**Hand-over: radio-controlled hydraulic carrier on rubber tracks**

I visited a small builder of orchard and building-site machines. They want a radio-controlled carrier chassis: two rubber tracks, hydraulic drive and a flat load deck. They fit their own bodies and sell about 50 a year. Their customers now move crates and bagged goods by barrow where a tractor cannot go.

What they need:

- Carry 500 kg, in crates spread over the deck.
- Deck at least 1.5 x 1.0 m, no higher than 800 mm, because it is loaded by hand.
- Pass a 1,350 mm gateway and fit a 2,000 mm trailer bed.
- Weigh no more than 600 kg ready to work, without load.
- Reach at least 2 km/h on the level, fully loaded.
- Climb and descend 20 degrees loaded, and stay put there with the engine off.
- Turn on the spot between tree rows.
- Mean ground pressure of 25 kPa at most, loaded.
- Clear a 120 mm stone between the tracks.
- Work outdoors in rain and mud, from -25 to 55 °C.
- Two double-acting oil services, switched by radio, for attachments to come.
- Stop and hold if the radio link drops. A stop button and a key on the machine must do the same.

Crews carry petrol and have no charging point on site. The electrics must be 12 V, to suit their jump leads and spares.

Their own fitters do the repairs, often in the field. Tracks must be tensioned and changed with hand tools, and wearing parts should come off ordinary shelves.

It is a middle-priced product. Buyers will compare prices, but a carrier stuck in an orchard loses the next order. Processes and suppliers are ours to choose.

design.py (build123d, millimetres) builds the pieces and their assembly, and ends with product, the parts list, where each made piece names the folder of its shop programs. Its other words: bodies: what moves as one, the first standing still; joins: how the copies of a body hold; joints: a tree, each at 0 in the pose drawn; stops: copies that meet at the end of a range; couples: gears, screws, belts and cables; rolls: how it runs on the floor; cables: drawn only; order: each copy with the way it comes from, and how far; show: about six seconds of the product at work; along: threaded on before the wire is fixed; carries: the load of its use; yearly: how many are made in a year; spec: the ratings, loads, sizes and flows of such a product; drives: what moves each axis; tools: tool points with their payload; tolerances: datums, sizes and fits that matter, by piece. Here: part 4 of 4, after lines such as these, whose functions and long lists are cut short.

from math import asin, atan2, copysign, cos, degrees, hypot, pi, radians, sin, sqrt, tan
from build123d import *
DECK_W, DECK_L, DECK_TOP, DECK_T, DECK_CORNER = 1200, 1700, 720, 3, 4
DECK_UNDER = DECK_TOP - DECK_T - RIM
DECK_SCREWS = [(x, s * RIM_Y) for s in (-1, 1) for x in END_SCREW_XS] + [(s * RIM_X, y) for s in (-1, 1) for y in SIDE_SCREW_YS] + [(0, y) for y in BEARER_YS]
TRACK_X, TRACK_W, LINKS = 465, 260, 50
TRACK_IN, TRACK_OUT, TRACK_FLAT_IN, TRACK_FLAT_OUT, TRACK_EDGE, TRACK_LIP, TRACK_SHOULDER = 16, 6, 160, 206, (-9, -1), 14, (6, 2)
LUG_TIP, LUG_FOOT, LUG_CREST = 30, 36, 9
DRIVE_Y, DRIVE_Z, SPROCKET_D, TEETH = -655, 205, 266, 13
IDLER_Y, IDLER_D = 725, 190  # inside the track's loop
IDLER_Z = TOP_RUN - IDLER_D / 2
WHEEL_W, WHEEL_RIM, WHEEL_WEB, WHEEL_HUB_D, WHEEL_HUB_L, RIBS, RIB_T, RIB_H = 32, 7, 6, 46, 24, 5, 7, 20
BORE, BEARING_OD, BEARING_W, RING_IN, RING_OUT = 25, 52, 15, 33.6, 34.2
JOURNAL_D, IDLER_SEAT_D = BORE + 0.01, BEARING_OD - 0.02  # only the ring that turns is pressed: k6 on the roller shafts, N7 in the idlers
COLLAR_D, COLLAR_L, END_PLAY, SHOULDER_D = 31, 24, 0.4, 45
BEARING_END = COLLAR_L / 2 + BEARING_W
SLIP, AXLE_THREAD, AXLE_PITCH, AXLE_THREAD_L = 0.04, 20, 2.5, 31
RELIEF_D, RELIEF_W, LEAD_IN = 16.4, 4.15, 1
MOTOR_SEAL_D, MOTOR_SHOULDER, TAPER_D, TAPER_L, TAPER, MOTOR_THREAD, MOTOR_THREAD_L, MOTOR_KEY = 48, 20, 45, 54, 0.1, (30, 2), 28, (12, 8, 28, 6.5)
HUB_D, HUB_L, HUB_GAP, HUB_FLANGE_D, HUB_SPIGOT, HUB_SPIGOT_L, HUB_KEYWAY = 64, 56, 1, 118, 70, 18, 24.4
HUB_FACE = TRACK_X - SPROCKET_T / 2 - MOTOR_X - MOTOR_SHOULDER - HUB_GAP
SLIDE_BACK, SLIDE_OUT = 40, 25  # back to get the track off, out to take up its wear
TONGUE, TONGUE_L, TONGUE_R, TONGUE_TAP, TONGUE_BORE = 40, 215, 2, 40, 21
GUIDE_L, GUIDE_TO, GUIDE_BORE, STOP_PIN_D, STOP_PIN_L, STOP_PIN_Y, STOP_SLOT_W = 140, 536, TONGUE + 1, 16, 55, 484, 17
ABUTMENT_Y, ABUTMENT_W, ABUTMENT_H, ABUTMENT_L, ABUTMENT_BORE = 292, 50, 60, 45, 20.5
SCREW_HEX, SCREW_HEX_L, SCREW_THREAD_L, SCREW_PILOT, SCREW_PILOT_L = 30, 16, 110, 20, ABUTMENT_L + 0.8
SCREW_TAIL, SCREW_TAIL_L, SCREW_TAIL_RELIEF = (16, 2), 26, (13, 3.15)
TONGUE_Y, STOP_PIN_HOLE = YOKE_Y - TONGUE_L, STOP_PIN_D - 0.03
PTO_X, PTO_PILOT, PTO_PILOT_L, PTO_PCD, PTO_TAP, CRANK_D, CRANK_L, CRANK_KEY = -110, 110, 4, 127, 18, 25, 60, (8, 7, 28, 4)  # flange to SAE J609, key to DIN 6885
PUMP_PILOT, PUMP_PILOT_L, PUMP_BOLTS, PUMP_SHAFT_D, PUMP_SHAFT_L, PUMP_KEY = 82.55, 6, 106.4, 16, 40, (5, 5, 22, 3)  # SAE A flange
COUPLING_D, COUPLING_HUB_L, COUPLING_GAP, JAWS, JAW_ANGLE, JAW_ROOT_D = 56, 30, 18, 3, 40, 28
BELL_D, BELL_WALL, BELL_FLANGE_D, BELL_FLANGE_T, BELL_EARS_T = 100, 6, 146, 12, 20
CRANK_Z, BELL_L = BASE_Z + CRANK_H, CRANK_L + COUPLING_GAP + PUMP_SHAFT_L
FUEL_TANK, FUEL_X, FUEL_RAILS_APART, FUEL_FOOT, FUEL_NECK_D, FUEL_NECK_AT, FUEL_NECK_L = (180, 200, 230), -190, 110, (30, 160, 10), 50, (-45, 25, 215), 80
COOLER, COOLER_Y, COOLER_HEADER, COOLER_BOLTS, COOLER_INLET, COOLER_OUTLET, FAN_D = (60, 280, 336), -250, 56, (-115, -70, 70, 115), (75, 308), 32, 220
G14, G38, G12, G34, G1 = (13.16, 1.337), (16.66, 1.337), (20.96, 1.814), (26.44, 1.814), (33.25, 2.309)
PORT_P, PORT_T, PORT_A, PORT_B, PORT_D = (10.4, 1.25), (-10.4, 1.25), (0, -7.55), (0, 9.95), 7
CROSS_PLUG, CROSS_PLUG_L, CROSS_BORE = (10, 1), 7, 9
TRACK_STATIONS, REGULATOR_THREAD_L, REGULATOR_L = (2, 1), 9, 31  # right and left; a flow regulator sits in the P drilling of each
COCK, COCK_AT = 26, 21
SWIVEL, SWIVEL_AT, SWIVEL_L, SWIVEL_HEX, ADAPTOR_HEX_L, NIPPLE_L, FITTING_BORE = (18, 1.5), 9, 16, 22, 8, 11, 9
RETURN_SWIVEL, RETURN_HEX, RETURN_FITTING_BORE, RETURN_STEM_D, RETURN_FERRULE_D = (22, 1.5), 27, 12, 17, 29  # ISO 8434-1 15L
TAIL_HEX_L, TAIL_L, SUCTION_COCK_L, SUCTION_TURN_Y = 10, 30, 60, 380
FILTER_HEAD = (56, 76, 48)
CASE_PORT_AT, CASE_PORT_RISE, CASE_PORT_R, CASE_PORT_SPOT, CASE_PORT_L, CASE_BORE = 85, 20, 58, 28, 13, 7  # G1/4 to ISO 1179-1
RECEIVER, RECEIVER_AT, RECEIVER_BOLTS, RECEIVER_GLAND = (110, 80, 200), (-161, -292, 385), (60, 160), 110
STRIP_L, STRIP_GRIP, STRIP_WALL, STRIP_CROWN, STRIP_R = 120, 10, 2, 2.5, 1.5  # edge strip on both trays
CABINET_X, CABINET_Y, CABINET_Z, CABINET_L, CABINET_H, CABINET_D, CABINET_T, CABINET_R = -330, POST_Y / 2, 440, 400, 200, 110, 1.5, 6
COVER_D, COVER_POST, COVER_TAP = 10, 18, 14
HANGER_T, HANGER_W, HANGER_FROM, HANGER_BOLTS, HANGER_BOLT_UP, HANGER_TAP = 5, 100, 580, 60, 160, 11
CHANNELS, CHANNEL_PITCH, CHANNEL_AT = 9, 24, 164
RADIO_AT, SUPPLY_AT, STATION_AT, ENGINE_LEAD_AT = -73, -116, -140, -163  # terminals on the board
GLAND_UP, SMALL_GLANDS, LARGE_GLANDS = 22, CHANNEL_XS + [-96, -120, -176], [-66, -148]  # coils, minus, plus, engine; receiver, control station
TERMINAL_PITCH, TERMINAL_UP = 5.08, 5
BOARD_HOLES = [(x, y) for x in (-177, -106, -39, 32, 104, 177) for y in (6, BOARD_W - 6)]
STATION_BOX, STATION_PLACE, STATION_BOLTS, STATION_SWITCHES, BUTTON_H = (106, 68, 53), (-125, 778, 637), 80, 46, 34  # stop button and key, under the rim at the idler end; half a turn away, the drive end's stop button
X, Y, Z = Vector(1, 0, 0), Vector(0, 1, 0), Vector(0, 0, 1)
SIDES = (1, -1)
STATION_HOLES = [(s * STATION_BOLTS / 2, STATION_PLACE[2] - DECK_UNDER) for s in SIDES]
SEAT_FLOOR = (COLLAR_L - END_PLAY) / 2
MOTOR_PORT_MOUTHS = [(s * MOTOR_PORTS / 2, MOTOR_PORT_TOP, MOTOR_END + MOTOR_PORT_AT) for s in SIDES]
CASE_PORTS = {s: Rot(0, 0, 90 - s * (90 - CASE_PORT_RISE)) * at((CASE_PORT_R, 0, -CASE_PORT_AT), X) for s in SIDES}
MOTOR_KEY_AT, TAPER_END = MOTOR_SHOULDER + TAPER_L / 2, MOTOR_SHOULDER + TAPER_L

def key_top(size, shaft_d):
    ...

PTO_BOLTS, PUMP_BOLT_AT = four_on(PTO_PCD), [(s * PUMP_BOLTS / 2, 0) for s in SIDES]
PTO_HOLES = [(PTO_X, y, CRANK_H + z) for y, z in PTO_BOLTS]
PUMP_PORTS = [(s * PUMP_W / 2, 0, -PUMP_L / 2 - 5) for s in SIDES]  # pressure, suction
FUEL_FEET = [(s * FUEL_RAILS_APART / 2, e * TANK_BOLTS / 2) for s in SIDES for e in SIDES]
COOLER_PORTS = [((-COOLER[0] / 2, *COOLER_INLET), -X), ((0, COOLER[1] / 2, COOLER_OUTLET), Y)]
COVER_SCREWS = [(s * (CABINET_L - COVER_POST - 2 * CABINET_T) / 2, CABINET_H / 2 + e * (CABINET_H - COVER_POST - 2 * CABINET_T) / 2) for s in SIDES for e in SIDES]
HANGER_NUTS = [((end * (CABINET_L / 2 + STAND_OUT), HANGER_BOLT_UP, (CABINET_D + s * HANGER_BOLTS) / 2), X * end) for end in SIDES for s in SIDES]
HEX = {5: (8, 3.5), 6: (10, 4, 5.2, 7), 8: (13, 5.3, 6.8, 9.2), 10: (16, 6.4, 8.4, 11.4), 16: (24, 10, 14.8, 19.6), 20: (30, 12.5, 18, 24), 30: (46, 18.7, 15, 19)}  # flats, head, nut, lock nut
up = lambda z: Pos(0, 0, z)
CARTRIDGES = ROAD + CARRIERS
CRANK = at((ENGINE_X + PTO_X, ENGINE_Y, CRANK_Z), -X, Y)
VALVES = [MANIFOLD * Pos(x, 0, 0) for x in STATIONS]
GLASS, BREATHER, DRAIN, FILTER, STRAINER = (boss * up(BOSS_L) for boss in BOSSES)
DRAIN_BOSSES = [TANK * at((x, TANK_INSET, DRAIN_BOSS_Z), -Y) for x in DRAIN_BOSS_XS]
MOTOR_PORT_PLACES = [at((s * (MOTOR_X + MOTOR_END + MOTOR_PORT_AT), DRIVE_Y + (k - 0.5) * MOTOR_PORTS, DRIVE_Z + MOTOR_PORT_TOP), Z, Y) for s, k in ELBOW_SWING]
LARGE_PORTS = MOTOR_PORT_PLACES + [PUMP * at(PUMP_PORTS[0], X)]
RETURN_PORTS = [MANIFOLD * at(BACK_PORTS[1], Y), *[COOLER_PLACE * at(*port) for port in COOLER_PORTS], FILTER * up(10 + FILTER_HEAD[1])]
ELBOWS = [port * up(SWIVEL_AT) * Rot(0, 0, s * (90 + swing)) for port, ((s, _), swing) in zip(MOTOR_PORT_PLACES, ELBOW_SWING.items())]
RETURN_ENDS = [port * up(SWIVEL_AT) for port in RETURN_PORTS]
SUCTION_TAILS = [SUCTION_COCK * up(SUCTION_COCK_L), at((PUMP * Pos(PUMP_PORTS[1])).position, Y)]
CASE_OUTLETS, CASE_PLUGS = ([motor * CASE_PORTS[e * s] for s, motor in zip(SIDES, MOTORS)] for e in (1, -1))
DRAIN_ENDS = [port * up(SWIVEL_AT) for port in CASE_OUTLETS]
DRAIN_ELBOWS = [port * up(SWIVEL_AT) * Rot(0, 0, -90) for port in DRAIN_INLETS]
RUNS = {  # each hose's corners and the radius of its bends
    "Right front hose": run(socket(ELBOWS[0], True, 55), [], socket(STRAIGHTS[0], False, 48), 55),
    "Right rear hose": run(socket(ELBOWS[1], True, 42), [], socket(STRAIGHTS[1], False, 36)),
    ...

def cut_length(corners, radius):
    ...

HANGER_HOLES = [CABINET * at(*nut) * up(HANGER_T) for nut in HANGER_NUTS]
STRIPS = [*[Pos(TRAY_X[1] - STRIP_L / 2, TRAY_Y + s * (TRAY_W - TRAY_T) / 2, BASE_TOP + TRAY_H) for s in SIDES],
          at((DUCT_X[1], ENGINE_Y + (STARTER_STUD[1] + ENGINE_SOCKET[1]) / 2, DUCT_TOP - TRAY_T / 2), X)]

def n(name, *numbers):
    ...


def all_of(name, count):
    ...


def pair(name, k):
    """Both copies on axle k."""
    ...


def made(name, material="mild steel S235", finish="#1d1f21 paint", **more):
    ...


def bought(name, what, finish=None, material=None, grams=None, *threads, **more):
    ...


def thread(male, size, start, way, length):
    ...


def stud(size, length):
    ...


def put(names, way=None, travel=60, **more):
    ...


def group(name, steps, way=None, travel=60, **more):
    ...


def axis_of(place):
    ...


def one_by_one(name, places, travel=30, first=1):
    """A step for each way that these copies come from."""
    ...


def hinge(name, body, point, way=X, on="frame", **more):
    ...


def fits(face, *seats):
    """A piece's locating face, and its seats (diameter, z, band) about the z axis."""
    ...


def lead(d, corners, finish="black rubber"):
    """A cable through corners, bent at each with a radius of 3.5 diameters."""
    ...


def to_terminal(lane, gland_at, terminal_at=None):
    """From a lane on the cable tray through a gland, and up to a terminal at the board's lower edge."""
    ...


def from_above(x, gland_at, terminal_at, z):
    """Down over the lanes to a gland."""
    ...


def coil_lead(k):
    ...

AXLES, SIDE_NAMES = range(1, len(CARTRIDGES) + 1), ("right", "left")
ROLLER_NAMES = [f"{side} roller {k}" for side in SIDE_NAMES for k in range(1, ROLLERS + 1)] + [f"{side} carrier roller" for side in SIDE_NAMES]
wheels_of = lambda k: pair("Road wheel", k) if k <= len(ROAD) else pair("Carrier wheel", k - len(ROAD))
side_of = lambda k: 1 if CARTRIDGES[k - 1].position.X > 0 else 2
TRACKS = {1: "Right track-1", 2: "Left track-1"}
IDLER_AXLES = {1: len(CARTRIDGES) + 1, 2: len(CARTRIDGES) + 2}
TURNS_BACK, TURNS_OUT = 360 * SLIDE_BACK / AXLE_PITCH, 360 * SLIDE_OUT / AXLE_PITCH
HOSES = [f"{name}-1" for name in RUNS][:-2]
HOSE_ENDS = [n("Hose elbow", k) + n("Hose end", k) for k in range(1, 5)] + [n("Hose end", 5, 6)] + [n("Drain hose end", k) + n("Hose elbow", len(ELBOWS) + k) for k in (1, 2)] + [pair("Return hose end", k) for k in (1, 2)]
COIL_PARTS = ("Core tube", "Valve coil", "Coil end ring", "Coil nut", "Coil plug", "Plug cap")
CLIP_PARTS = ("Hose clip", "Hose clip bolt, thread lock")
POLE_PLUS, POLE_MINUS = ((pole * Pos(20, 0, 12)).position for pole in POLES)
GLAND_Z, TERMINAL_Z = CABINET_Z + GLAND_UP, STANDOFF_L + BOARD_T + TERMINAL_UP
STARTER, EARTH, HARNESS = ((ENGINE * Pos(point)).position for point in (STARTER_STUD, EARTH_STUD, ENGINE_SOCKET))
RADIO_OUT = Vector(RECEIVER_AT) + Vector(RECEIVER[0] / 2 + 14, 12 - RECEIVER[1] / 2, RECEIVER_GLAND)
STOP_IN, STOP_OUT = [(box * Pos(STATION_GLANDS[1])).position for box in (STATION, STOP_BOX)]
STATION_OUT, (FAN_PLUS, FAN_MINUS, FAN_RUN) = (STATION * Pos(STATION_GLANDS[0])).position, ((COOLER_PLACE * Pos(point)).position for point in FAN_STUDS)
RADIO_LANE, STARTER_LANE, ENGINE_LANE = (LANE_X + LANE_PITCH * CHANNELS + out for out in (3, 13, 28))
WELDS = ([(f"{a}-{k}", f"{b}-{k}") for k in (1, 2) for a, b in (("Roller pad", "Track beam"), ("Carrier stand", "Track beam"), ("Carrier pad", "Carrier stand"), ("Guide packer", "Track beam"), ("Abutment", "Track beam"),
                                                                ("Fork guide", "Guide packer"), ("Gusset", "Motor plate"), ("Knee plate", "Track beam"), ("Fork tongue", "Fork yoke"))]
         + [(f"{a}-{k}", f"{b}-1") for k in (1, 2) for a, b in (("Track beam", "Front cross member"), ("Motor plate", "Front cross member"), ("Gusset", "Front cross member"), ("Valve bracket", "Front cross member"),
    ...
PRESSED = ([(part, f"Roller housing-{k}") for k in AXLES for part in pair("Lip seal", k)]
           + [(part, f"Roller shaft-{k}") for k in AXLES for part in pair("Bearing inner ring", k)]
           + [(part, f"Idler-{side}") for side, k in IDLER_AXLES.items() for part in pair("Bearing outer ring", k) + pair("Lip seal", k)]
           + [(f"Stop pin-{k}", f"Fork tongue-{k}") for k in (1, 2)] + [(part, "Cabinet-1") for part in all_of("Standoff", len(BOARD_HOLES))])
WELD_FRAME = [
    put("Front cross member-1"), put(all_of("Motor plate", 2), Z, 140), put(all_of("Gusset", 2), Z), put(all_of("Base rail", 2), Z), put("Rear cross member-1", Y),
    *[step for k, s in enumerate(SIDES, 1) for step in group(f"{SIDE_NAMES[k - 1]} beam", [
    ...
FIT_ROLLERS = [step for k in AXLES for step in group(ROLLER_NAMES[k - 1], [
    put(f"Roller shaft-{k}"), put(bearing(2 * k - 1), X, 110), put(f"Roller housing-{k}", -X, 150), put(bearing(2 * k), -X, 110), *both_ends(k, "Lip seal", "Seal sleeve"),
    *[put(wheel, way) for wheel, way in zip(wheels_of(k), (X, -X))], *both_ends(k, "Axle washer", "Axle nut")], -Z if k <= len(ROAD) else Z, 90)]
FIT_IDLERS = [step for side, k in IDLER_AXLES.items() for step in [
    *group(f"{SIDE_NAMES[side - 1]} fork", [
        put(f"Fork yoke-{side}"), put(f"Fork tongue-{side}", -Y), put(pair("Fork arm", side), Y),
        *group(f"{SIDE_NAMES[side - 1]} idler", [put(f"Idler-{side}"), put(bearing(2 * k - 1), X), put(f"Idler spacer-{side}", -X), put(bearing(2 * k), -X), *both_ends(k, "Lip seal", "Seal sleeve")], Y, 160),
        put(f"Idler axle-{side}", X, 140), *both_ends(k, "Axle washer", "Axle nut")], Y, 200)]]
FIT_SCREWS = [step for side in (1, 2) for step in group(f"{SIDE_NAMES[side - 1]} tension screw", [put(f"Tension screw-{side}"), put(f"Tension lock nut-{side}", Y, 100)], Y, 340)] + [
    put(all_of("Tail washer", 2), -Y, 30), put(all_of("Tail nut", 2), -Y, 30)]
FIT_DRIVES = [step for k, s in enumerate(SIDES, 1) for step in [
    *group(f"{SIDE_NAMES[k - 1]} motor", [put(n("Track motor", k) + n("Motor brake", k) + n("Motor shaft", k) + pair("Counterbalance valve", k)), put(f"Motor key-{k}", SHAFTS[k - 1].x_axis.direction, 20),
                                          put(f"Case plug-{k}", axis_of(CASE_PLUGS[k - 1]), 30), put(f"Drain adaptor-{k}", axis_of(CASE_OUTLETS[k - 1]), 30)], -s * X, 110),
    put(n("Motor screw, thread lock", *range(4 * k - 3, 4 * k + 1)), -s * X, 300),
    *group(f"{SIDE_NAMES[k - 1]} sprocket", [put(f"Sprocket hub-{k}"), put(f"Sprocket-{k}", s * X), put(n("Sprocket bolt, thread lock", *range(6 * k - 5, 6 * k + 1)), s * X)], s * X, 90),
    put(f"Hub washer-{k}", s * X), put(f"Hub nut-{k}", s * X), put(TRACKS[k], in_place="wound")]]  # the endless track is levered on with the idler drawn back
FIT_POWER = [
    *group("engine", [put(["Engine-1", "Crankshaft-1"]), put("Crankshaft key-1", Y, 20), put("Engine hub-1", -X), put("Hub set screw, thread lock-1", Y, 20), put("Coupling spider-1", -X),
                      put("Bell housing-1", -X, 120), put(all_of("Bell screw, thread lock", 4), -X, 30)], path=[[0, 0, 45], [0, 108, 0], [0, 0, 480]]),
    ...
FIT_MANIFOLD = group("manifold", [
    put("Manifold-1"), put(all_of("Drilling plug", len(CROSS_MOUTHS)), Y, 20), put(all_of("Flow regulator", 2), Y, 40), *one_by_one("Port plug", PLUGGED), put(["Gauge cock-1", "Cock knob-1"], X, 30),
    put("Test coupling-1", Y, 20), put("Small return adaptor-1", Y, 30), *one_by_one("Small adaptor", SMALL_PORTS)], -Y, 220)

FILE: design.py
FIT_HOSES = [
    put(all_of("Manifold washer", 4), -Z, 20), put(all_of("Manifold bolt, thread lock", 4) + all_of("Tank screw, thread lock", 8) + all_of("Cooler screw, thread lock", 4), -Z), put(all_of("Large adaptor", 4), Z, 30),
    *one_by_one("Hose elbow", ELBOWS, 12), put(all_of("Hose end", 4), -Y, 100), put("Hose end-5", Y, 40), *one_by_one("Return hose end", RETURN_ENDS[:2], 40),
    put("Hose end-6", path=[[0, -45, 0], [90, 0, 0], [0, 0, 450]]), put("Return hose end-3", path=[[0, 40, 0], [0, 0, 200], [400, 0, 0]]), put("Return hose end-4", path=[[0, -20, 0], [0, 0, 120], [0, 60, 0], [0, 0, 300]]),
    put("Hose clamp-1", path=[[0, -25, 0], [0, 0, 450]]), put("Hose clamp-2", Y, 40), put("Petrol hose clamp-1", -Y, 20), put("Petrol hose clamp-2", Y, 20), *one_by_one("Edge strip", STRIPS),
    *one_by_one("Drain hose end", DRAIN_ENDS, 12), *one_by_one("Hose elbow", DRAIN_ELBOWS, 12, first=len(ELBOWS) + 1),  # each motor's case is filled with oil before its drain is connected
    *[put(f"{name}-{k}", X, 20) for k in range(1, 5) for name in CLIP_PARTS], *[put(f"{name}-5", path=[[0, 0, 45], [0, -70, 0], [0, 0, -300]]) for name in CLIP_PARTS],
    *[put(f"{name}-1", in_place="threaded") for name in RUNS]]  # ends and clips go on the hose first, and each hose is fitted whole
# The valves follow the hoses, whose upper nuts take the spanner from above; for service a coil slips off its tube
FIT_VALVES = [
    *[put(n("Directional valve", k) + [copy for name in COIL_PARTS for copy in pair(name, k)], Z) for k in range(1, 5)],
    put(["Relief valve-1", "Cartridge cap-1", "Stack plug-1"], Z), put(["Relief pilot-1", "Cartridge cap-2"] + n("Stack plug", 2, 3, 4), Z), put(["Unloading valve-1", "Cartridge cap-3"] + [f"{name}-9" for name in COIL_PARTS], Z),
    put(all_of("Valve screw", 16), Z, 110), put(all_of("Stack screw", 4), path=[[0, 0, 130], [0, -60, 0], [0, 0, 300]])]
FIT_ELECTRICS = [
    put("Radio receiver-1", path=[[0, -2, 0], [0, 0, 340]]), put(all_of("Receiver bolt, thread lock", 2), Y, 25),
    *group("cabinet", [
        put("Cabinet-1"), put(all_of("Standoff", len(BOARD_HOLES)), X, 45), put(all_of("Small gland", len(SMALL_GLANDS)) + all_of("Large gland", 2), X, 20),
        put(all_of("Small gland nut", len(SMALL_GLANDS)) + all_of("Large gland nut", 2), path=[[-15, 0, 0], [0, 0, 30], [-120, 0, 0]]), put("Relay board-1", -X, 100), put(all_of("Board screw, thread lock", len(BOARD_HOLES)), -X, 20)], -X, 300),
    *one_by_one("Cabinet bolt, thread lock", HANGER_HOLES, 20), put("Cabinet cover-1", -X, 170), put(all_of("Cover screw, thread lock", 4), -X, 25),
    put(["Control station-1", "Stop button-1", "Key switch-1"], Y, 90), put(all_of("Station bolt, thread lock", 2), -Y, 20),
    put(["Stop box-1", "Stop box button-1"], -Y, 90), put(n("Station bolt, thread lock", 3, 4), Y, 20),
    put("Battery-1", path=[[0, 0, 140], [-520, 0, 0]]), put(["Battery clamp-1", "Plus terminal-1", "Minus terminal-1"], Z, 30), put(all_of("Battery rod", 2), -Z, 235),
    put(n("Battery nut", 1, 2), -Z, 20), put(n("Battery nut", 3, 4), Z, 20)]

FLOWS = [  # valves to motors, pump through each flow regulator to its valve, valves through the cooler to the filter, tank to pump, each motor's case to the tank
    *[(VALVES[station] * Pos(*port, -2), motor * up(-6), 140, 6) for motor, (station, port) in zip(MOTOR_PORT_PLACES, ((k, port) for k in TRACK_STATIONS for port in (PORT_B, PORT_A)))],
    *[(LARGE_PORTS[4] * up(-6), VALVES[k] * Pos(*PORT_P, -2), 140, 6) for k in TRACK_STATIONS], (VALVES[2] * Pos(*PORT_T, -2), RETURN_PORTS[-1] * up(-6), 3, 6), (STRAINER, SUCTION_TAILS[1] * up(-6), 1, 18),
    *[(port * up(-2 * CASE_PORT_L), boss, 3, 6) for port, boss in zip(CASE_OUTLETS, DRAIN_BOSSES)]]

STEEL, IRON, ZINC, BLUE = "steel C45", "cast iron", "zinc steel", "#1578cf paint"
MOTOR_UNIT = ("orbital hydraulic brake motor, disc valve, 315 cm3, 425 N m at 10 MPa, 20 MPa at most; spring-applied disc brake 600 N m, lifted through a shuttle; "
              "twin counterbalance valves set to 7 MPa; external drain G1/4 for case, shaft seal and brake spring chamber; ISO 3019-2 125 B4 flange, taper shaft 45 for 18 kN radial")
ENGINE_UNIT = "petrol engine 192F without tank, 459 cm3, 11 kW at 3600 rpm, balance shaft, electric start, automatic choke, pulse fuel pump, 12 V 18 A charging coil with its regulator-rectifier wired to the starter's stud"
PUMP_UNIT = "hydraulic gear pump, group 2, 9 cm3, CW rotation, 20 MPa, 4000 rpm, SAE A flange, keyed shaft 16"
COUPLING_UNIT = "jaw coupling size 24, 60 N m, bored 25 and 16, spider 98 Shore A"
FUEL_UNIT = "steel petrol tank 7.5 L with slanted neck, vented bayonet cap, tap and strainer"
STATION_UNIT = "die-cast control station IP66 with two glands: latching emergency stop 1 NC 10 A, key switch off-on-start 12 V 15 A"
STOP_UNIT = "die-cast stop station IP66 with gland: latching emergency stop 1 NC 10 A"
VALVE_UNIT = ("solenoid valve bank kit ISO 4401-03: two soft-shift 4WE6J valves for the tracks, two 4WE6E spares, pilot-operated relief valve set to 14 MPa with its unloading valve; "
              "coils 12 V 27 W with plugs")
COCK_UNIT = "angle gauge cock G3/8, adjustable, 25 MPa"
HOSE_UNIT = "high-flex wire-braid hydraulic hose DN10, 18 MPa working, 72 MPa burst, bend radius 45"
RETURN_UNIT = "high-flex wire-braid hydraulic hose DN16, 13 MPa working, 52 MPa burst, bend radius 75"
M5, M6, M8 = (5, 0.8), (6, 1), (8, 1.25)

product = {
    "name": "Hydraulic rubber-track carrier robot with flat deck",
    "yearly": 50,

    "pieces": {name: words for piece in [
        *[made(name) for name in ("Track beam", "Roller pad", "Carrier stand", "Carrier pad", "Guide packer", "Fork guide", "Abutment", "Front cross member", "Rear cross member", "Motor plate", "Gusset", "Knee plate", "Base rail", "Tank rail",
                                  "Engine bed", "Bed rib", "Post", "Brace", "Rim cap", "Valve bracket", "Receiver stay", "Cable tray", "Cabinet hanger", "Battery tray", "Battery clamp",
                                  "Exhaust lug", "Station bracket", "Fork arm", "Fork yoke", "Tank shell", "Tank wrapper", "Tank boss", "Drain boss", "Tank foot")],
        *[made(name, "structural steel S355") for name in ("Deck bearer", "Deck stringer", "Side rim", "End rim")],
        made("Deck plate", finish="#39424c paint"),
        made("Fork tongue", threads=[thread(False, (AXLE_THREAD, AXLE_PITCH), (0, 0, 0), Z, TONGUE_TAP)]),
        made("Tension screw", STEEL, ZINC, threads=[thread(True, (AXLE_THREAD, AXLE_PITCH), (0, 0, SCREW_HEX_L + RELIEF_W), Z, SCREW_THREAD_L - RELIEF_W),
                                                    thread(True, SCREW_TAIL, (0, 0, -SCREW_PILOT_L - SCREW_TAIL_RELIEF[1]), -Z, SCREW_TAIL_L - SCREW_TAIL_RELIEF[1])]),
        *[made(name, IRON) for name in ("Roller housing", "Road wheel", "Carrier wheel", "Idler")],
        *[made(name, STEEL, "blackened steel") for name in ("Roller shaft", "Idler axle", "Idler spacer")],
        made("Seal sleeve", "stainless steel 303", "stainless steel"), made("Sprocket hub", "alloy steel 42CrMo4"), made("Exhaust pipe", "stainless steel 304", "stainless steel"), made("Sprocket", "wear steel 450 HB"),
        made("Manifold", "aluminium 6061-T6", "aluminium"), made("Relay board", "FR4", "green"),
        *[bought(name, what) for name, what in (
            ("Deck screw", "TAPPING 6.3x19"), ("Bearing inner ring", "BEARING 6205"), ("Bearing outer ring", "BEARING 6205"), ("Roller screw, thread lock", "ISO4762 M10x20"),
            ("Tension lock nut", "ISO4035 M20"), ("Tail washer", "ISO7089 M16"), ("Tail nut", "ISO7040 M16"), ("Motor screw, thread lock", "ISO4762 M12x35"), ("Sprocket bolt, thread lock", "ISO4017 M10x30"),
            ("Bell screw, thread lock", "ISO4762 M8x25"), ("Pump screw, thread lock", "ISO4762 M10x30"), ("Hub set screw, thread lock", "ISO4026 M5x8"), ("Bed washer", "ISO7089 M10"), ("Engine bolt", "ISO4017 M10x40"),
            ("Engine nut", "ISO7040 M10"), ("Clip bolt, thread lock", "ISO4017 M8x12"), ("Cooler screw, thread lock", "ISO4762 M8x12"), ("Receiver bolt, thread lock", "ISO4017 M6x20"),
            ("Valve screw", "ISO4762 M5x50"), ("Stack screw", "ISO4762 M5x120"), ("Manifold washer", "ISO7089 M8"), ("Manifold bolt, thread lock", "ISO4017 M8x20"), ("Tank screw, thread lock", "ISO4762 M8x12"),
            ("Battery rod", "ROD M6x230"), ("Battery nut", "ISO7040 M6"), ("Cabinet bolt, thread lock", "ISO4017 M6x12"), ("Station bolt, thread lock", "ISO4017 M5x10"), ("Hose clip bolt, thread lock", "ISO4017 M5x10"),
            ("Cover screw, thread lock", "ISO7045 M5x20"), ("Standoff", "STANDOFF M3x40"), ("Board screw, thread lock", "ISO7045 M3x6"), ("Small gland", "GLAND M12"), ("Large gland", "GLAND M16"))],
        bought("Axle washer", "ISO7089 M20", "blackened steel"), bought("Axle nut", "ISO7040 M20", "blackened steel"),
        bought("Stop pin", "pull dowel ISO 8735 16 x 55", "steel", "bearing steel 100Cr6"),
        bought("Lip seal", "shaft seal DIN 3760 A 32 x 52 x 7", "black rubber", "rubber NBR", 12),
        *[bought(name, "parallel key DIN 6885 A {} x {} x {}".format(*size), "steel", STEEL) for name, size in (("Motor key", MOTOR_KEY), ("Crankshaft key", CRANK_KEY), ("Pump key", PUMP_KEY))],
        bought("Hub washer", "washer ISO 7089 30, 300 HV", "blackened steel", STEEL), bought("Hub nut", "lock nut M30 x 2, class 8", "blackened steel", STEEL, None, thread(False, MOTOR_THREAD, (0, 0, 0), Z, HEX[30][3])),
        *[bought(name, "rubber track 260 x 72 x 50, iron cores and steel cords, -25 to 55 C", "#2a2b2c rubber", "rubber NR", 38000) for name in ("Right track", "Left track")],
        bought("Track motor", MOTOR_UNIT, BLUE, IRON, 10400, *[thread(False, G12, mouth, -Y, 16) for mouth in MOTOR_PORT_MOUTHS]),
        bought("Motor brake", MOTOR_UNIT, "#1d1f21 paint", IRON, 6800, *[thread(False, G14, port.position, -axis_of(port), CASE_PORT_L) for port in CASE_PORTS.values()]),
        bought("Motor shaft", MOTOR_UNIT, "steel", "alloy steel 42CrMo4", 2900, thread(True, MOTOR_THREAD, (0, 0, TAPER_END), Z, MOTOR_THREAD_L)), bought("Counterbalance valve", MOTOR_UNIT, "blackened steel", STEEL),
        bought("Engine", ENGINE_UNIT, "#26282a paint", "aluminium A380", 31000, *[thread(False, M8, point, X, PTO_TAP) for point in PTO_HOLES]), bought("Crankshaft", ENGINE_UNIT, "steel", STEEL, 700),
        *[bought(name, COUPLING_UNIT, "blackened steel", STEEL, None, thread(False, M5, (key_top(size, d), 0, -COUPLING_HUB_L / 2), X, COUPLING_D / 2 - key_top(size, d)))
          for name, size, d in (("Engine hub", CRANK_KEY, CRANK_D), ("Pump hub", PUMP_KEY, PUMP_SHAFT_D))], bought("Coupling spider", COUPLING_UNIT, "red plastic", "TPU"),
        bought("Bell housing", "bell housing, SAE J609 engine flange to SAE A pump", "aluminium", "aluminium A380", None, *[thread(False, (10, 1.5), (x, y, BELL_L), -Z, BELL_EARS_T) for x, y in PUMP_BOLT_AT]),
        bought("Gear pump", PUMP_UNIT, "#a3222a paint", "aluminium A380", 2800, thread(False, G12, PUMP_PORTS[0], -X, 16), thread(False, G34, PUMP_PORTS[1], X, 16)), bought("Pump shaft", PUMP_UNIT, "steel", STEEL, 200),
        bought("Exhaust wrap", "basalt exhaust wrap, 800 C, with steel ties", "dark grey fabric", "fabric", 120), bought("Exhaust coupler", "exhaust sleeve clamp 28 x 40", "stainless steel", "stainless steel 304"),
        bought("Exhaust clip", "P-clip 34 x 20, hole 9", "stainless steel", "stainless steel 304"),
        bought("Petrol tank", FUEL_UNIT, "#26282a paint", "steel DC01", 2600, *[thread(False, M8, (x, y, 0), Z, FUEL_FOOT[2]) for x, y in FUEL_FEET]),
        bought("Petrol cap", FUEL_UNIT, "chrome", "steel DC01", 70), bought("Petrol tap", FUEL_UNIT, ZINC, "zinc", 80),
        bought("Petrol hose", f"braided petrol hose SAE J30 R7, bore 6, {cut_length(*RUNS['Petrol hose'])} long", "black rubber", "rubber NBR"), bought("Petrol hose clamp", "hose clamp 10-12", ZINC, "stainless steel 304"),
        bought("Oil cooler", "air-blast oil cooler 0.1 kW/K, 2 MPa, with bypass; guarded fan 12 V 80 W with its relay, a 50 C thermostat in the relay coil's line, and leads with a 10 A fuse at the supply's end", "#1d1f21 paint", "aluminium 3003-H14", 6200,
               *[thread(False, G12, point, -way, 16) for point, way in COOLER_PORTS], *[thread(False, M8, (0, y, 0), Z, 11) for y in COOLER_BOLTS]),
        bought("Flow regulator", "screw-in two-way flow regulator G3/8, pressure-compensated, set to 18 L/min, 25 MPa", ZINC, STEEL, None, stud(G38, REGULATOR_THREAD_L)),
        bought("Directional valve", VALVE_UNIT, "#272c7c paint", IRON, 800), bought("Relief valve", VALVE_UNIT, "#1f4f9e paint", IRON, 1050), bought("Relief pilot", VALVE_UNIT, "#1f4f9e paint", IRON, 850),
        bought("Unloading valve", VALVE_UNIT, "#1f4f9e paint", IRON, 800), bought("Stack plug", VALVE_UNIT, ZINC, STEEL),
        bought("Cartridge cap", VALVE_UNIT, ZINC, STEEL), bought("Core tube", VALVE_UNIT, ZINC, STEEL, 140), bought("Valve coil", VALVE_UNIT, "#35353a plastic", "PBT-GF30", 330),
        bought("Coil end ring", VALVE_UNIT, ZINC, STEEL), bought("Coil nut", VALVE_UNIT, "black plastic", "PA6-GF30"), bought("Coil plug", VALVE_UNIT, "#55595a plastic", "PA6", 25), bought("Plug cap", VALVE_UNIT, "#d8403c plastic", "PA6"),
        bought("Drilling plug", "screw plug DIN 906 M10 x 1", ZINC, STEEL, None, stud(CROSS_PLUG, CROSS_PLUG_L)),
        bought("Port plug", "screw plug DIN 908 G3/8 with seal", "blackened steel", STEEL, None, stud(G38, 10)), bought("Drain plug", "screw plug DIN 908 G1 with seal", ZINC, STEEL, None, stud(G1, 14)),
        bought("Case plug", "screw plug DIN 908 G1/4 with seal", "blackened steel", STEEL, None, stud(G14, 10)),
        bought("Gauge cock", COCK_UNIT, ZINC, STEEL, 180, thread(True, G38, (0, 0, 0), -X, 12), thread(False, G38, (COCK_AT, COCK / 2 + 4, 0), -Y, 14)), bought("Cock knob", COCK_UNIT, "#b82820 plastic", "PA6"),
        bought("Test coupling", "test coupling M16 x 2 with cap, G3/8 with seal", ZINC, STEEL, None, stud(G38, 12)),
        *[bought(name, f"straight adaptor ISO 8434-1 {port} with seal", "#c9b98a metal", STEEL, None, stud(size, 12), thread(True, swivel, (0, 0, ADAPTOR_HEX_L), Z, NIPPLE_L))
          for name, port, size, swivel in (("Large adaptor", "12L, G1/2", G12, SWIVEL), ("Small adaptor", "12L, G3/8", G38, SWIVEL),
                                           ("Large return adaptor", "15L, G1/2", G12, RETURN_SWIVEL), ("Small return adaptor", "15L, G3/8", G38, RETURN_SWIVEL))],
        *[bought(name, f"{shape} crimp fitting DKOL 12L for DN10", ZINC, STEEL, None, thread(False, SWIVEL, (0, 0, 0), Z, ADAPTOR_HEX_L + NIPPLE_L - SWIVEL_AT)) for name, shape in (("Hose elbow", "90 degree"), ("Hose end", "straight"))],
        bought("Drain adaptor", "straight adaptor ISO 8434-1 12L, G1/4 with seal, black zinc plated", "blackened steel", STEEL, None, stud(G14, 12), thread(True, SWIVEL, (0, 0, ADAPTOR_HEX_L), Z, NIPPLE_L)),
        bought("Drain hose end", "straight crimp fitting DKOL 12L for DN10, black zinc plated", "blackened steel", STEEL, None, thread(False, SWIVEL, (0, 0, 0), Z, ADAPTOR_HEX_L + NIPPLE_L - SWIVEL_AT)),
        bought("Return hose end", "straight crimp fitting DKOL 15L for DN16", ZINC, STEEL, None, thread(False, RETURN_SWIVEL, (0, 0, 0), Z, ADAPTOR_HEX_L + NIPPLE_L - SWIVEL_AT)),
        *[bought(name[:-2], f"{unit}, {cut_length(*RUNS[name[:-2]])} long", "black rubber", "rubber NBR") for names, unit in ((HOSES[:-2], HOSE_UNIT), (HOSES[-2:], RETURN_UNIT)) for name in names],
        bought("Suction hose", f"corrugated oil suction hose SAE 100 R4 DN25, bend radius 75, {cut_length(*RUNS['Suction hose'])} long", "black rubber", "rubber NBR", 850),
        bought("Hose clamp", "worm-drive hose clamp DIN 3017 25-40", ZINC, "stainless steel 304"),
        bought("Hose clip", "rubber-lined P-clip DIN 3016, 18, band 12 x 0.8", ZINC, "steel DC01", 10),
        bought("Suction tail", "hose tail G3/4 x 25", ZINC, STEEL, None, stud(G34, 14)),
        bought("Suction cock", "full-bore ball valve G3/4, male to female, with lockable lever", "chrome", "brass CW617N", 330, stud(G34, 14), thread(False, G34, (0, 0, SUCTION_COCK_L), -Z, 15)),
        bought("Suction strainer", "tank-wall suction strainer G1 x G3/4, 125 micron", ZINC, STEEL, 260, stud(G1, 16), thread(False, G34, (0, 0, 18), -Z, 15)),
        bought("Level glass", "oil sight glass G1", "aluminium", "aluminium 6061-T6", None, stud(G1, 14)), bought("Filler breather", "filler breather cap G1, 40 micron", "chrome", STEEL, 160, stud(G1, 14)),
        bought("Return filter", "spin-on return filter, 60 L/min, 25 micron, with bypass", "#26282a paint", "aluminium A380", 900, stud(G1, 16), thread(False, G12, (0, 0, 10 + FILTER_HEAD[1]), -Z, 15)),
        bought("Edge strip", f"self-clamping edge protector strip for 3 mm sheet, on a spring-steel clip core, {STRIP_L} long", "black rubber", "rubber CR", 10),
        bought("Battery", "lead-acid starter battery 12 V 36 Ah", "black plastic", "PP", 9800),
        bought("Plus terminal", "battery pole clamp in a boot, with a starter stud and a 20 A fused outlet", "red plastic", "PVC", 110), bought("Minus terminal", "battery pole clamp in a boot", "black plastic", "PVC", 90),
        bought("Radio receiver", "industrial radio receiver 12 V, eight relay outputs and radio-loss contact, with aerial and paired hold-to-run transmitter", "#f08c12 paint", "PA6-GF30", 1200, *[thread(False, M6, (0, 0, z), -Y, 14) for z in RECEIVER_BOLTS]),
        *[bought(name, f"gland lock nut M{d} x 1.5", "black plastic", "PA6", None, thread(False, (d, 1.5), (0, 0, 0), Z, 5)) for name, d in (("Small gland nut", 12), ("Large gland nut", 16))],
        bought("Cabinet", "steel terminal box 400 x 200 x 120, IP66, with sealed M6 nuts in its ends", "#cfcdc4 paint", "steel DC01", None,
               *[thread(False, M6, point, -way, HANGER_TAP) for point, way in HANGER_NUTS], *[thread(False, M5, (*point, CABINET_D), -Z, COVER_TAP) for point in COVER_SCREWS]),
        bought("Cabinet cover", "cover of the terminal box 400 x 200, IP66, with its seal", "#cfcdc4 paint", "steel DC01"),
        bought("Control station", STATION_UNIT, "#e8c21a paint", "aluminium A380", 340, *[thread(False, M5, (x, 0, 0), Z, 10) for x, _ in STATION_HOLES]),
        bought("Stop button", STATION_UNIT, "red plastic", "PA6", 60), bought("Key switch", STATION_UNIT, "chrome", "zinc", 90),
        bought("Stop box", STOP_UNIT, "#e8c21a paint", "aluminium A380", 330, *[thread(False, M5, (x, 0, 0), Z, 10) for x, _ in STATION_HOLES]),
        bought("Stop box button", STOP_UNIT, "red plastic", "PA6", 60),
    ] for name, words in piece.items()},
    "bodies": {
        "frame": ["Front cross member-1"],
        **{f"{side} sprocket": [f"{name}-{k}" for name in ("Motor shaft", "Motor key", "Sprocket hub", "Sprocket", "Hub washer", "Hub nut")] + n("Sprocket bolt, thread lock", *range(6 * k - 5, 6 * k + 1))
           for k, side in enumerate(SIDE_NAMES, 1)},
        **{ROLLER_NAMES[k - 1]: n("Roller shaft", k) + wheels_of(k) + [copy for name in ("Bearing inner ring", "Seal sleeve", "Axle washer", "Axle nut") for copy in pair(name, k)] for k in AXLES},
        **{f"{side} fork": [f"{name}-{k}" for name in ("Fork tongue", "Fork yoke", "Stop pin", "Idler axle", "Idler spacer")] + pair("Fork arm", k)
           + [copy for name in ("Bearing inner ring", "Seal sleeve", "Axle washer", "Axle nut") for copy in pair(name, IDLER_AXLES[k])] for k, side in enumerate(SIDE_NAMES, 1)},
        **{f"{side} idler": n("Idler", k) + pair("Bearing outer ring", IDLER_AXLES[k]) + pair("Lip seal", IDLER_AXLES[k]) for k, side in enumerate(SIDE_NAMES, 1)},
        **{f"{side} tension screw": [f"{name}-{k}" for name in ("Tension screw", "Tail washer", "Tail nut")] for k, side in enumerate(SIDE_NAMES, 1)},
        **{f"{side} lock nut": n("Tension lock nut", k) for k, side in enumerate(SIDE_NAMES, 1)},
        "crankshaft": [f"{name}-1" for name in ("Crankshaft", "Crankshaft key", "Engine hub", "Coupling spider", "Pump hub", "Pump key", "Pump shaft")] + all_of("Hub set screw, thread lock", 2)},
    "joins": [
        *[[*two, "weld"] for two in WELDS],  # MIG fillet welds
        *[[*two, "press"] for two in PRESSED], *[[end, name, "crimp"] for name, two in zip(HOSES, HOSE_ENDS) for end in two],
        *[[f"{name}-{k}", "Suction hose-1", how] for name, how in (("Hose clamp", "clamp"), ("Suction tail", "press")) for k in (1, 2)],  # the tails are barbed
        *[[part, "Petrol hose-1", how] for parts, how in ((all_of("Petrol hose clamp", 2), "clamp"), (["Petrol tap-1", "Engine-1"], "press")) for part in parts],
        ["Exhaust coupler-1", "Engine-1", "clamp"], ["Exhaust coupler-1", "Exhaust pipe-1", "clamp"], ["Exhaust wrap-1", "Exhaust pipe-1", "tie"], ["Exhaust clip-1", "Exhaust wrap-1", "clamp"],
        *[[clip, "Right drain hose-1", "clamp"] for clip in n("Hose clip", 1, 2)], *[[clip, "Left drain hose-1", "clamp"] for clip in n("Hose clip", 3, 4, 5)],
        ["Plus terminal-1", "Battery-1", "clamp"], ["Minus terminal-1", "Battery-1", "clamp"],
        *[[strip, "Battery tray-1", "clamp"] for strip in n("Edge strip", 1, 2)], ["Edge strip-3", "Cable tray-1", "clamp"],
        ["Battery-1", "Battery tray-1", "rests"]],  # the clamp and its two rods also draw the battery down
    "joints": [
        *[joint for k, (side, s) in enumerate(zip(SIDE_NAMES, SIDES), 1) for joint in (
            hinge(f"{side} drive", f"{side} sprocket", (s * TRACK_X, DRIVE_Y, DRIVE_Z)),
            hinge(f"{side} tension screw", f"{side} tension screw", (s * TRACK_X, ABUTMENT_Y, IDLER_Z), -Y, range=[-TURNS_BACK, TURNS_OUT], after={f"{side} lock nut": TURNS_BACK},
                  holds_by=[f"Tension lock nut-{k}", f"Fork tongue-{k}"]),
            # The lock nut is run back before the fork is drawn in, and follows the tongue when it goes out
            {"name": f"{side} lock nut", "type": "screw", "on": f"{side} tension screw", "moves": f"{side} lock nut", "at": [s * TRACK_X, TONGUE_Y, IDLER_Z], "axis": [0, -1, 0], "pitch": AXLE_PITCH, "range": [0, TURNS_BACK]},
            {"name": f"{side} tension", "type": "slide", "on": "frame", "moves": f"{side} fork", "at": [s * TRACK_X, STOP_PIN_Y, IDLER_Z], "axis": [0, 1, 0], "range": [-SLIDE_BACK, SLIDE_OUT]},
            hinge(f"{side} idler", f"{side} idler", (s * TRACK_X, IDLER_Y, IDLER_Z), on=f"{side} fork"))],
        *[hinge(name, name, place.position) for name, place in zip(ROLLER_NAMES, CARTRIDGES)],
        hinge("crankshaft", "crankshaft", CRANK.position, -X)],
    "stops": [{"joint": f"{side} tension", "at": end, "between": [f"Stop pin-{k}", f"Fork guide-{k}"]} for k, side in enumerate(SIDE_NAMES, 1) for end in (-SLIDE_BACK, SLIDE_OUT)],
    "couples": [  # the tracks turn idlers and rollers; the crankshaft turns the pump through the coupling, and its oil drives the motors
        *[{"follows": f"{side} tension", "drive": f"{side} tension screw", "ratio": AXLE_PITCH / 360, "between": [f"Fork tongue-{k}", f"Tension screw-{k}"]} for k, side in enumerate(SIDE_NAMES, 1)],
        *[{"follows": f"{side} idler", "drive": f"{side} drive", "between": [f"Idler-{k}", f"Sprocket-{k}"], "belt": TRACKS[k]} for k, side in enumerate(SIDE_NAMES, 1)],
        *[{"follows": ROLLER_NAMES[k - 1], "drive": f"{SIDE_NAMES[side_of(k) - 1]} drive", "between": [wheels_of(k)[1], f"Sprocket-{side_of(k)}"], "belt": TRACKS[side_of(k)]} for k in AXLES]],
    # The pump gives 31 L/min, half to each motor: 46 rpm. The two flow regulators pass more than that together, so the relief valve stays shut in straight travel;
    # a track that slips or runs alone takes 18 L/min at most
    # Rated with 10 MPa across the motor; peak with 13 MPa, at the relief valve's 14, where the pump takes 23 of the engine's 29 N m
    # Downhill the counterbalance valves hold the motors back, and in a stop they limit the shock; the brakes close when the oil's pressure goes
    # Each motor's leakage runs to the tank in a hose of its own, which bypasses valves, cooler and filter and so keeps their pressure off the shaft seal and the brake
    "drives": [{"joint": f"{side} drive", "by": [f"Track motor-{k}", f"Motor shaft-{k}"], "rated": 425, "peak": 550, "speed": 276, "brake": True} for k, side in enumerate(SIDE_NAMES, 1)],
    # It runs on its tracks, which the raised sprockets drive at a radius of 149
    "rolls": {"along": [0, -1, 0], "wheels": [[f"{side} drive", f"Sprocket-{k}"] for k, side in enumerate(SIDE_NAMES, 1)]},
    "tools": [{"on": "Deck plate-1", "at": [0, 0, DECK_TOP], "payload_kg": 500}],
    "carries": [{"on": ["Deck plate-1"], "newtons": 4900}],

    # Rails:    battery 12 V 36 Ah, charged with up to 18 A by the engine's coil; starter 110 A on 16 mm2 cables, earth return at the crankcase
    #           VBAT 12 V, on two 2.5 mm2 leads, through a 20 A fuse at the battery's pole and a 15 A blade fuse on the relay board
    #           VRUN 12 V 0.75 A, from VBAT through the key switch, a 3 A blade fuse and both stop buttons in series: receiver and relay coils, the fan's too
    #           VSW 12 V 11.3 A at most, from VBAT through the master relay K10, which the receiver's radio-loss contact holds in
    # Motors:   each is switched by its directional valve: two coils of 2.25 A, relays K3 to K6 (opposite ones interlocked), a two-core lead to each coil
    # Brakes:   no wire: each is lifted by the oil that its directional valve sends to the motor
    # Spares:   the two outer valves, plugged until an attachment is fitted: relays K1, K2, K7 and K8
    # Unloader: one coil of 2.25 A, a two-core lead; relay K9 is pulled in through a diode from each of K1 to K8; without current the pump runs free to the tank
    # Stop:     either button, the key or loss of radio drops K10 and K11: the valves centre, the brakes close, the pump unloads, and K11's resting contact earths the ignition
    # Fan:      6.7 A on two 1.5 mm2 leads from the starter's stud and the earth stud, through a 10 A fuse at the stud and the cooler's relay
    #           The relay's coil takes 0.15 A from VRUN through the thermostat, on a wire from the engine's plug: the key and either stop button stop the fan
    # Receiver: twelve-core cable with VRUN, ground, radio-loss contact and eight outputs
    # Stop box: two-core lead, tied under the deck bearers, to the control station, where the two buttons are joined in series
    # Station:  five-core cable with VBAT, key, start and both ends of the stop buttons' line; engine: four-core lead with start, ignition cut, ground and VRUN (a twin ferrule in J12.2)
    # Leads:    they end on the board's terminals and are tied down on the cable tray; ties and single cores are left out
    "cables": [
        *[coil_lead(k) for k in range(CHANNELS)],
        lead(9, [RADIO_OUT, RADIO_OUT + X * 40, (RADIO_OUT.X + 40, -170, 530), (RADIO_LANE, -170, GLAND_Z), *to_terminal(RADIO_LANE, LARGE_GLANDS[0], RADIO_AT)]),
        lead(4, [POLE_MINUS, (-230, 500, 505), (-200, 490, 505), *from_above(-200, SMALL_GLANDS[-3], SUPPLY_AT + TERMINAL_PITCH / 2, 490)]),
        lead(4, [POLE_PLUS, (-180, 450, 515), *from_above(-180, SMALL_GLANDS[-2], SUPPLY_AT - TERMINAL_PITCH / 2, 515)], "red plastic"),
        lead(6, [STOP_OUT, STOP_OUT - X * 35, (STOP_OUT.X - 35, -700, STOP_OUT.Z), (-130, -560, DECK_UNDER - 6), (-130, 560, DECK_UNDER - 6), (STOP_IN.X + 35, 700, STOP_IN.Z), STOP_IN + X * 35, STOP_IN]),
        lead(8, [STATION_OUT, STATION_OUT - X * 35, (STATION_OUT.X - 35, 620, STATION_OUT.Z), (-208, 500, 560), *from_above(-208, LARGE_GLANDS[1], STATION_AT, 560)]),
        lead(6, [HARNESS, HARNESS - X * 30, (ENGINE_LANE + 50, HARNESS.Y, GLAND_Z), (ENGINE_LANE, HARNESS.Y, GLAND_Z), *to_terminal(ENGINE_LANE, SMALL_GLANDS[-1], ENGINE_LEAD_AT)]),
        lead(8, [POLE_PLUS, (STARTER_LANE, 400, 480), (STARTER_LANE, 330, GLAND_Z), (STARTER_LANE, STARTER.Y, GLAND_Z), (STARTER_LANE + 70, STARTER.Y, GLAND_Z), STARTER], "red plastic"),
        lead(8, [POLE_MINUS, (-190, 505, 490), (-135, 440, 440), (-135, 300, EARTH.Z), (-135, EARTH.Y, EARTH.Z), EARTH]),
        lead(4, [STARTER, STARTER + Vector(-20, -20, 0), STARTER + Vector(0, -60, 10), FAN_PLUS - X * 50, FAN_PLUS], "red plastic"),
        lead(4, [EARTH, EARTH + Vector(-25, -10, 40), (EARTH.X - 25, -130, EARTH.Z + 50), FAN_MINUS - X * 50, FAN_MINUS]),
        lead(3, [HARNESS, HARNESS + Vector(-32, -15, 30), (HARNESS.X - 32, -145, EARTH.Z + 50), FAN_RUN - X * 50, FAN_RUN], "yellow plastic")],
    "order": [*WELD_FRAME, *FIT_ROLLERS, *one_by_one("Roller screw, thread lock", [place * Rot(90, 0, 0) for place in CARTRIDGES for _ in SIDES], 130), *FIT_SCREWS, *FIT_IDLERS,
              *[put(f"Stop pin-{k}", path=[[0, 0, 60], [s * 200, 0, 0]]) for k, s in enumerate(SIDES, 1)], *FIT_DRIVES, *FIT_POWER, *FIT_MANIFOLD, *FIT_HOSES, *FIT_VALVES, *FIT_ELECTRICS, put("Deck plate-1", Z), put(all_of("Deck screw", len(DECK_SCREWS)), Z, 30)],
    "show": [
        {"move": {"roll": 1800, "crankshaft": 1800}, "seconds": 2.5, "steady": True}, {"move": {"crankshaft": 2520}, "seconds": 1, "steady": True},
        {"move": {"roll": 0, "crankshaft": 4320}, "seconds": 2.5, "steady": True}],
    "tolerances": {
        **{name: fits((SHOULDER_D / 2 + 1, 0, SEAT_FLOOR), *[(d, s * BEARING_END, band) for s in SIDES]) for name, d, band in (("Roller housing", BEARING_OD, "H7"), ("Idler", IDLER_SEAT_D, "JS7"))},
        **{name: fits((BORE, 0, 0), (BORE, WHEEL_HUB_L / 2, "H7")) for name in ("Road wheel", "Carrier wheel")},
        "Roller shaft": fits((COLLAR_D / 2 - 1, 0, COLLAR_L / 2), *[(JOURNAL_D, s * (BEARING_END - 5), "js6") for s in SIDES]),
        "Sprocket hub": fits((0, HUB_SPIGOT / 2 + 3, HUB_FACE), (HUB_SPIGOT - SLIP, HUB_FACE + HUB_SPIGOT_L / 2, "h7"))},
    "spec": {
        "grams": 450000,
        "size": [STATION_PLACE[1] + STATION_BOX[2] + BUTTON_H + IDLER_Y + IDLER_D / 2 + TRACK_IN + LUG_TIP, DECK_W, DECK_TOP], "volts": 12, "use": "vehicle, outdoor", "celsius": [-25, 55], "rpm": 3600,
        # The drives are sized for their brakes' torque, which is more than the motors give; the track pulls on the sprocket as it does on the idler
        "loads": [*[{"joint": f"{side} drive", "newton_metres": 600} for side in SIDE_NAMES], {"joint": "crankshaft", "newton_metres": 36}, {"in": "Manifold-1", "bar": 140},
                  {"on": "Idler-1", "newtons": 9000, "way": [0, -1, 0]}, {"on": "Sprocket-1", "newtons": 9000, "way": [0, 1, 0]}, {"on": "Road wheel-1", "newtons": 2400, "way": [0, 0, 1]}],
        "flows": [{"of": "hydraulic oil", "bar": bar, "in": list(inlet.position), "out": list(outlet.position), "bore": bore} for inlet, outlet, bar, bore in FLOWS]},
}
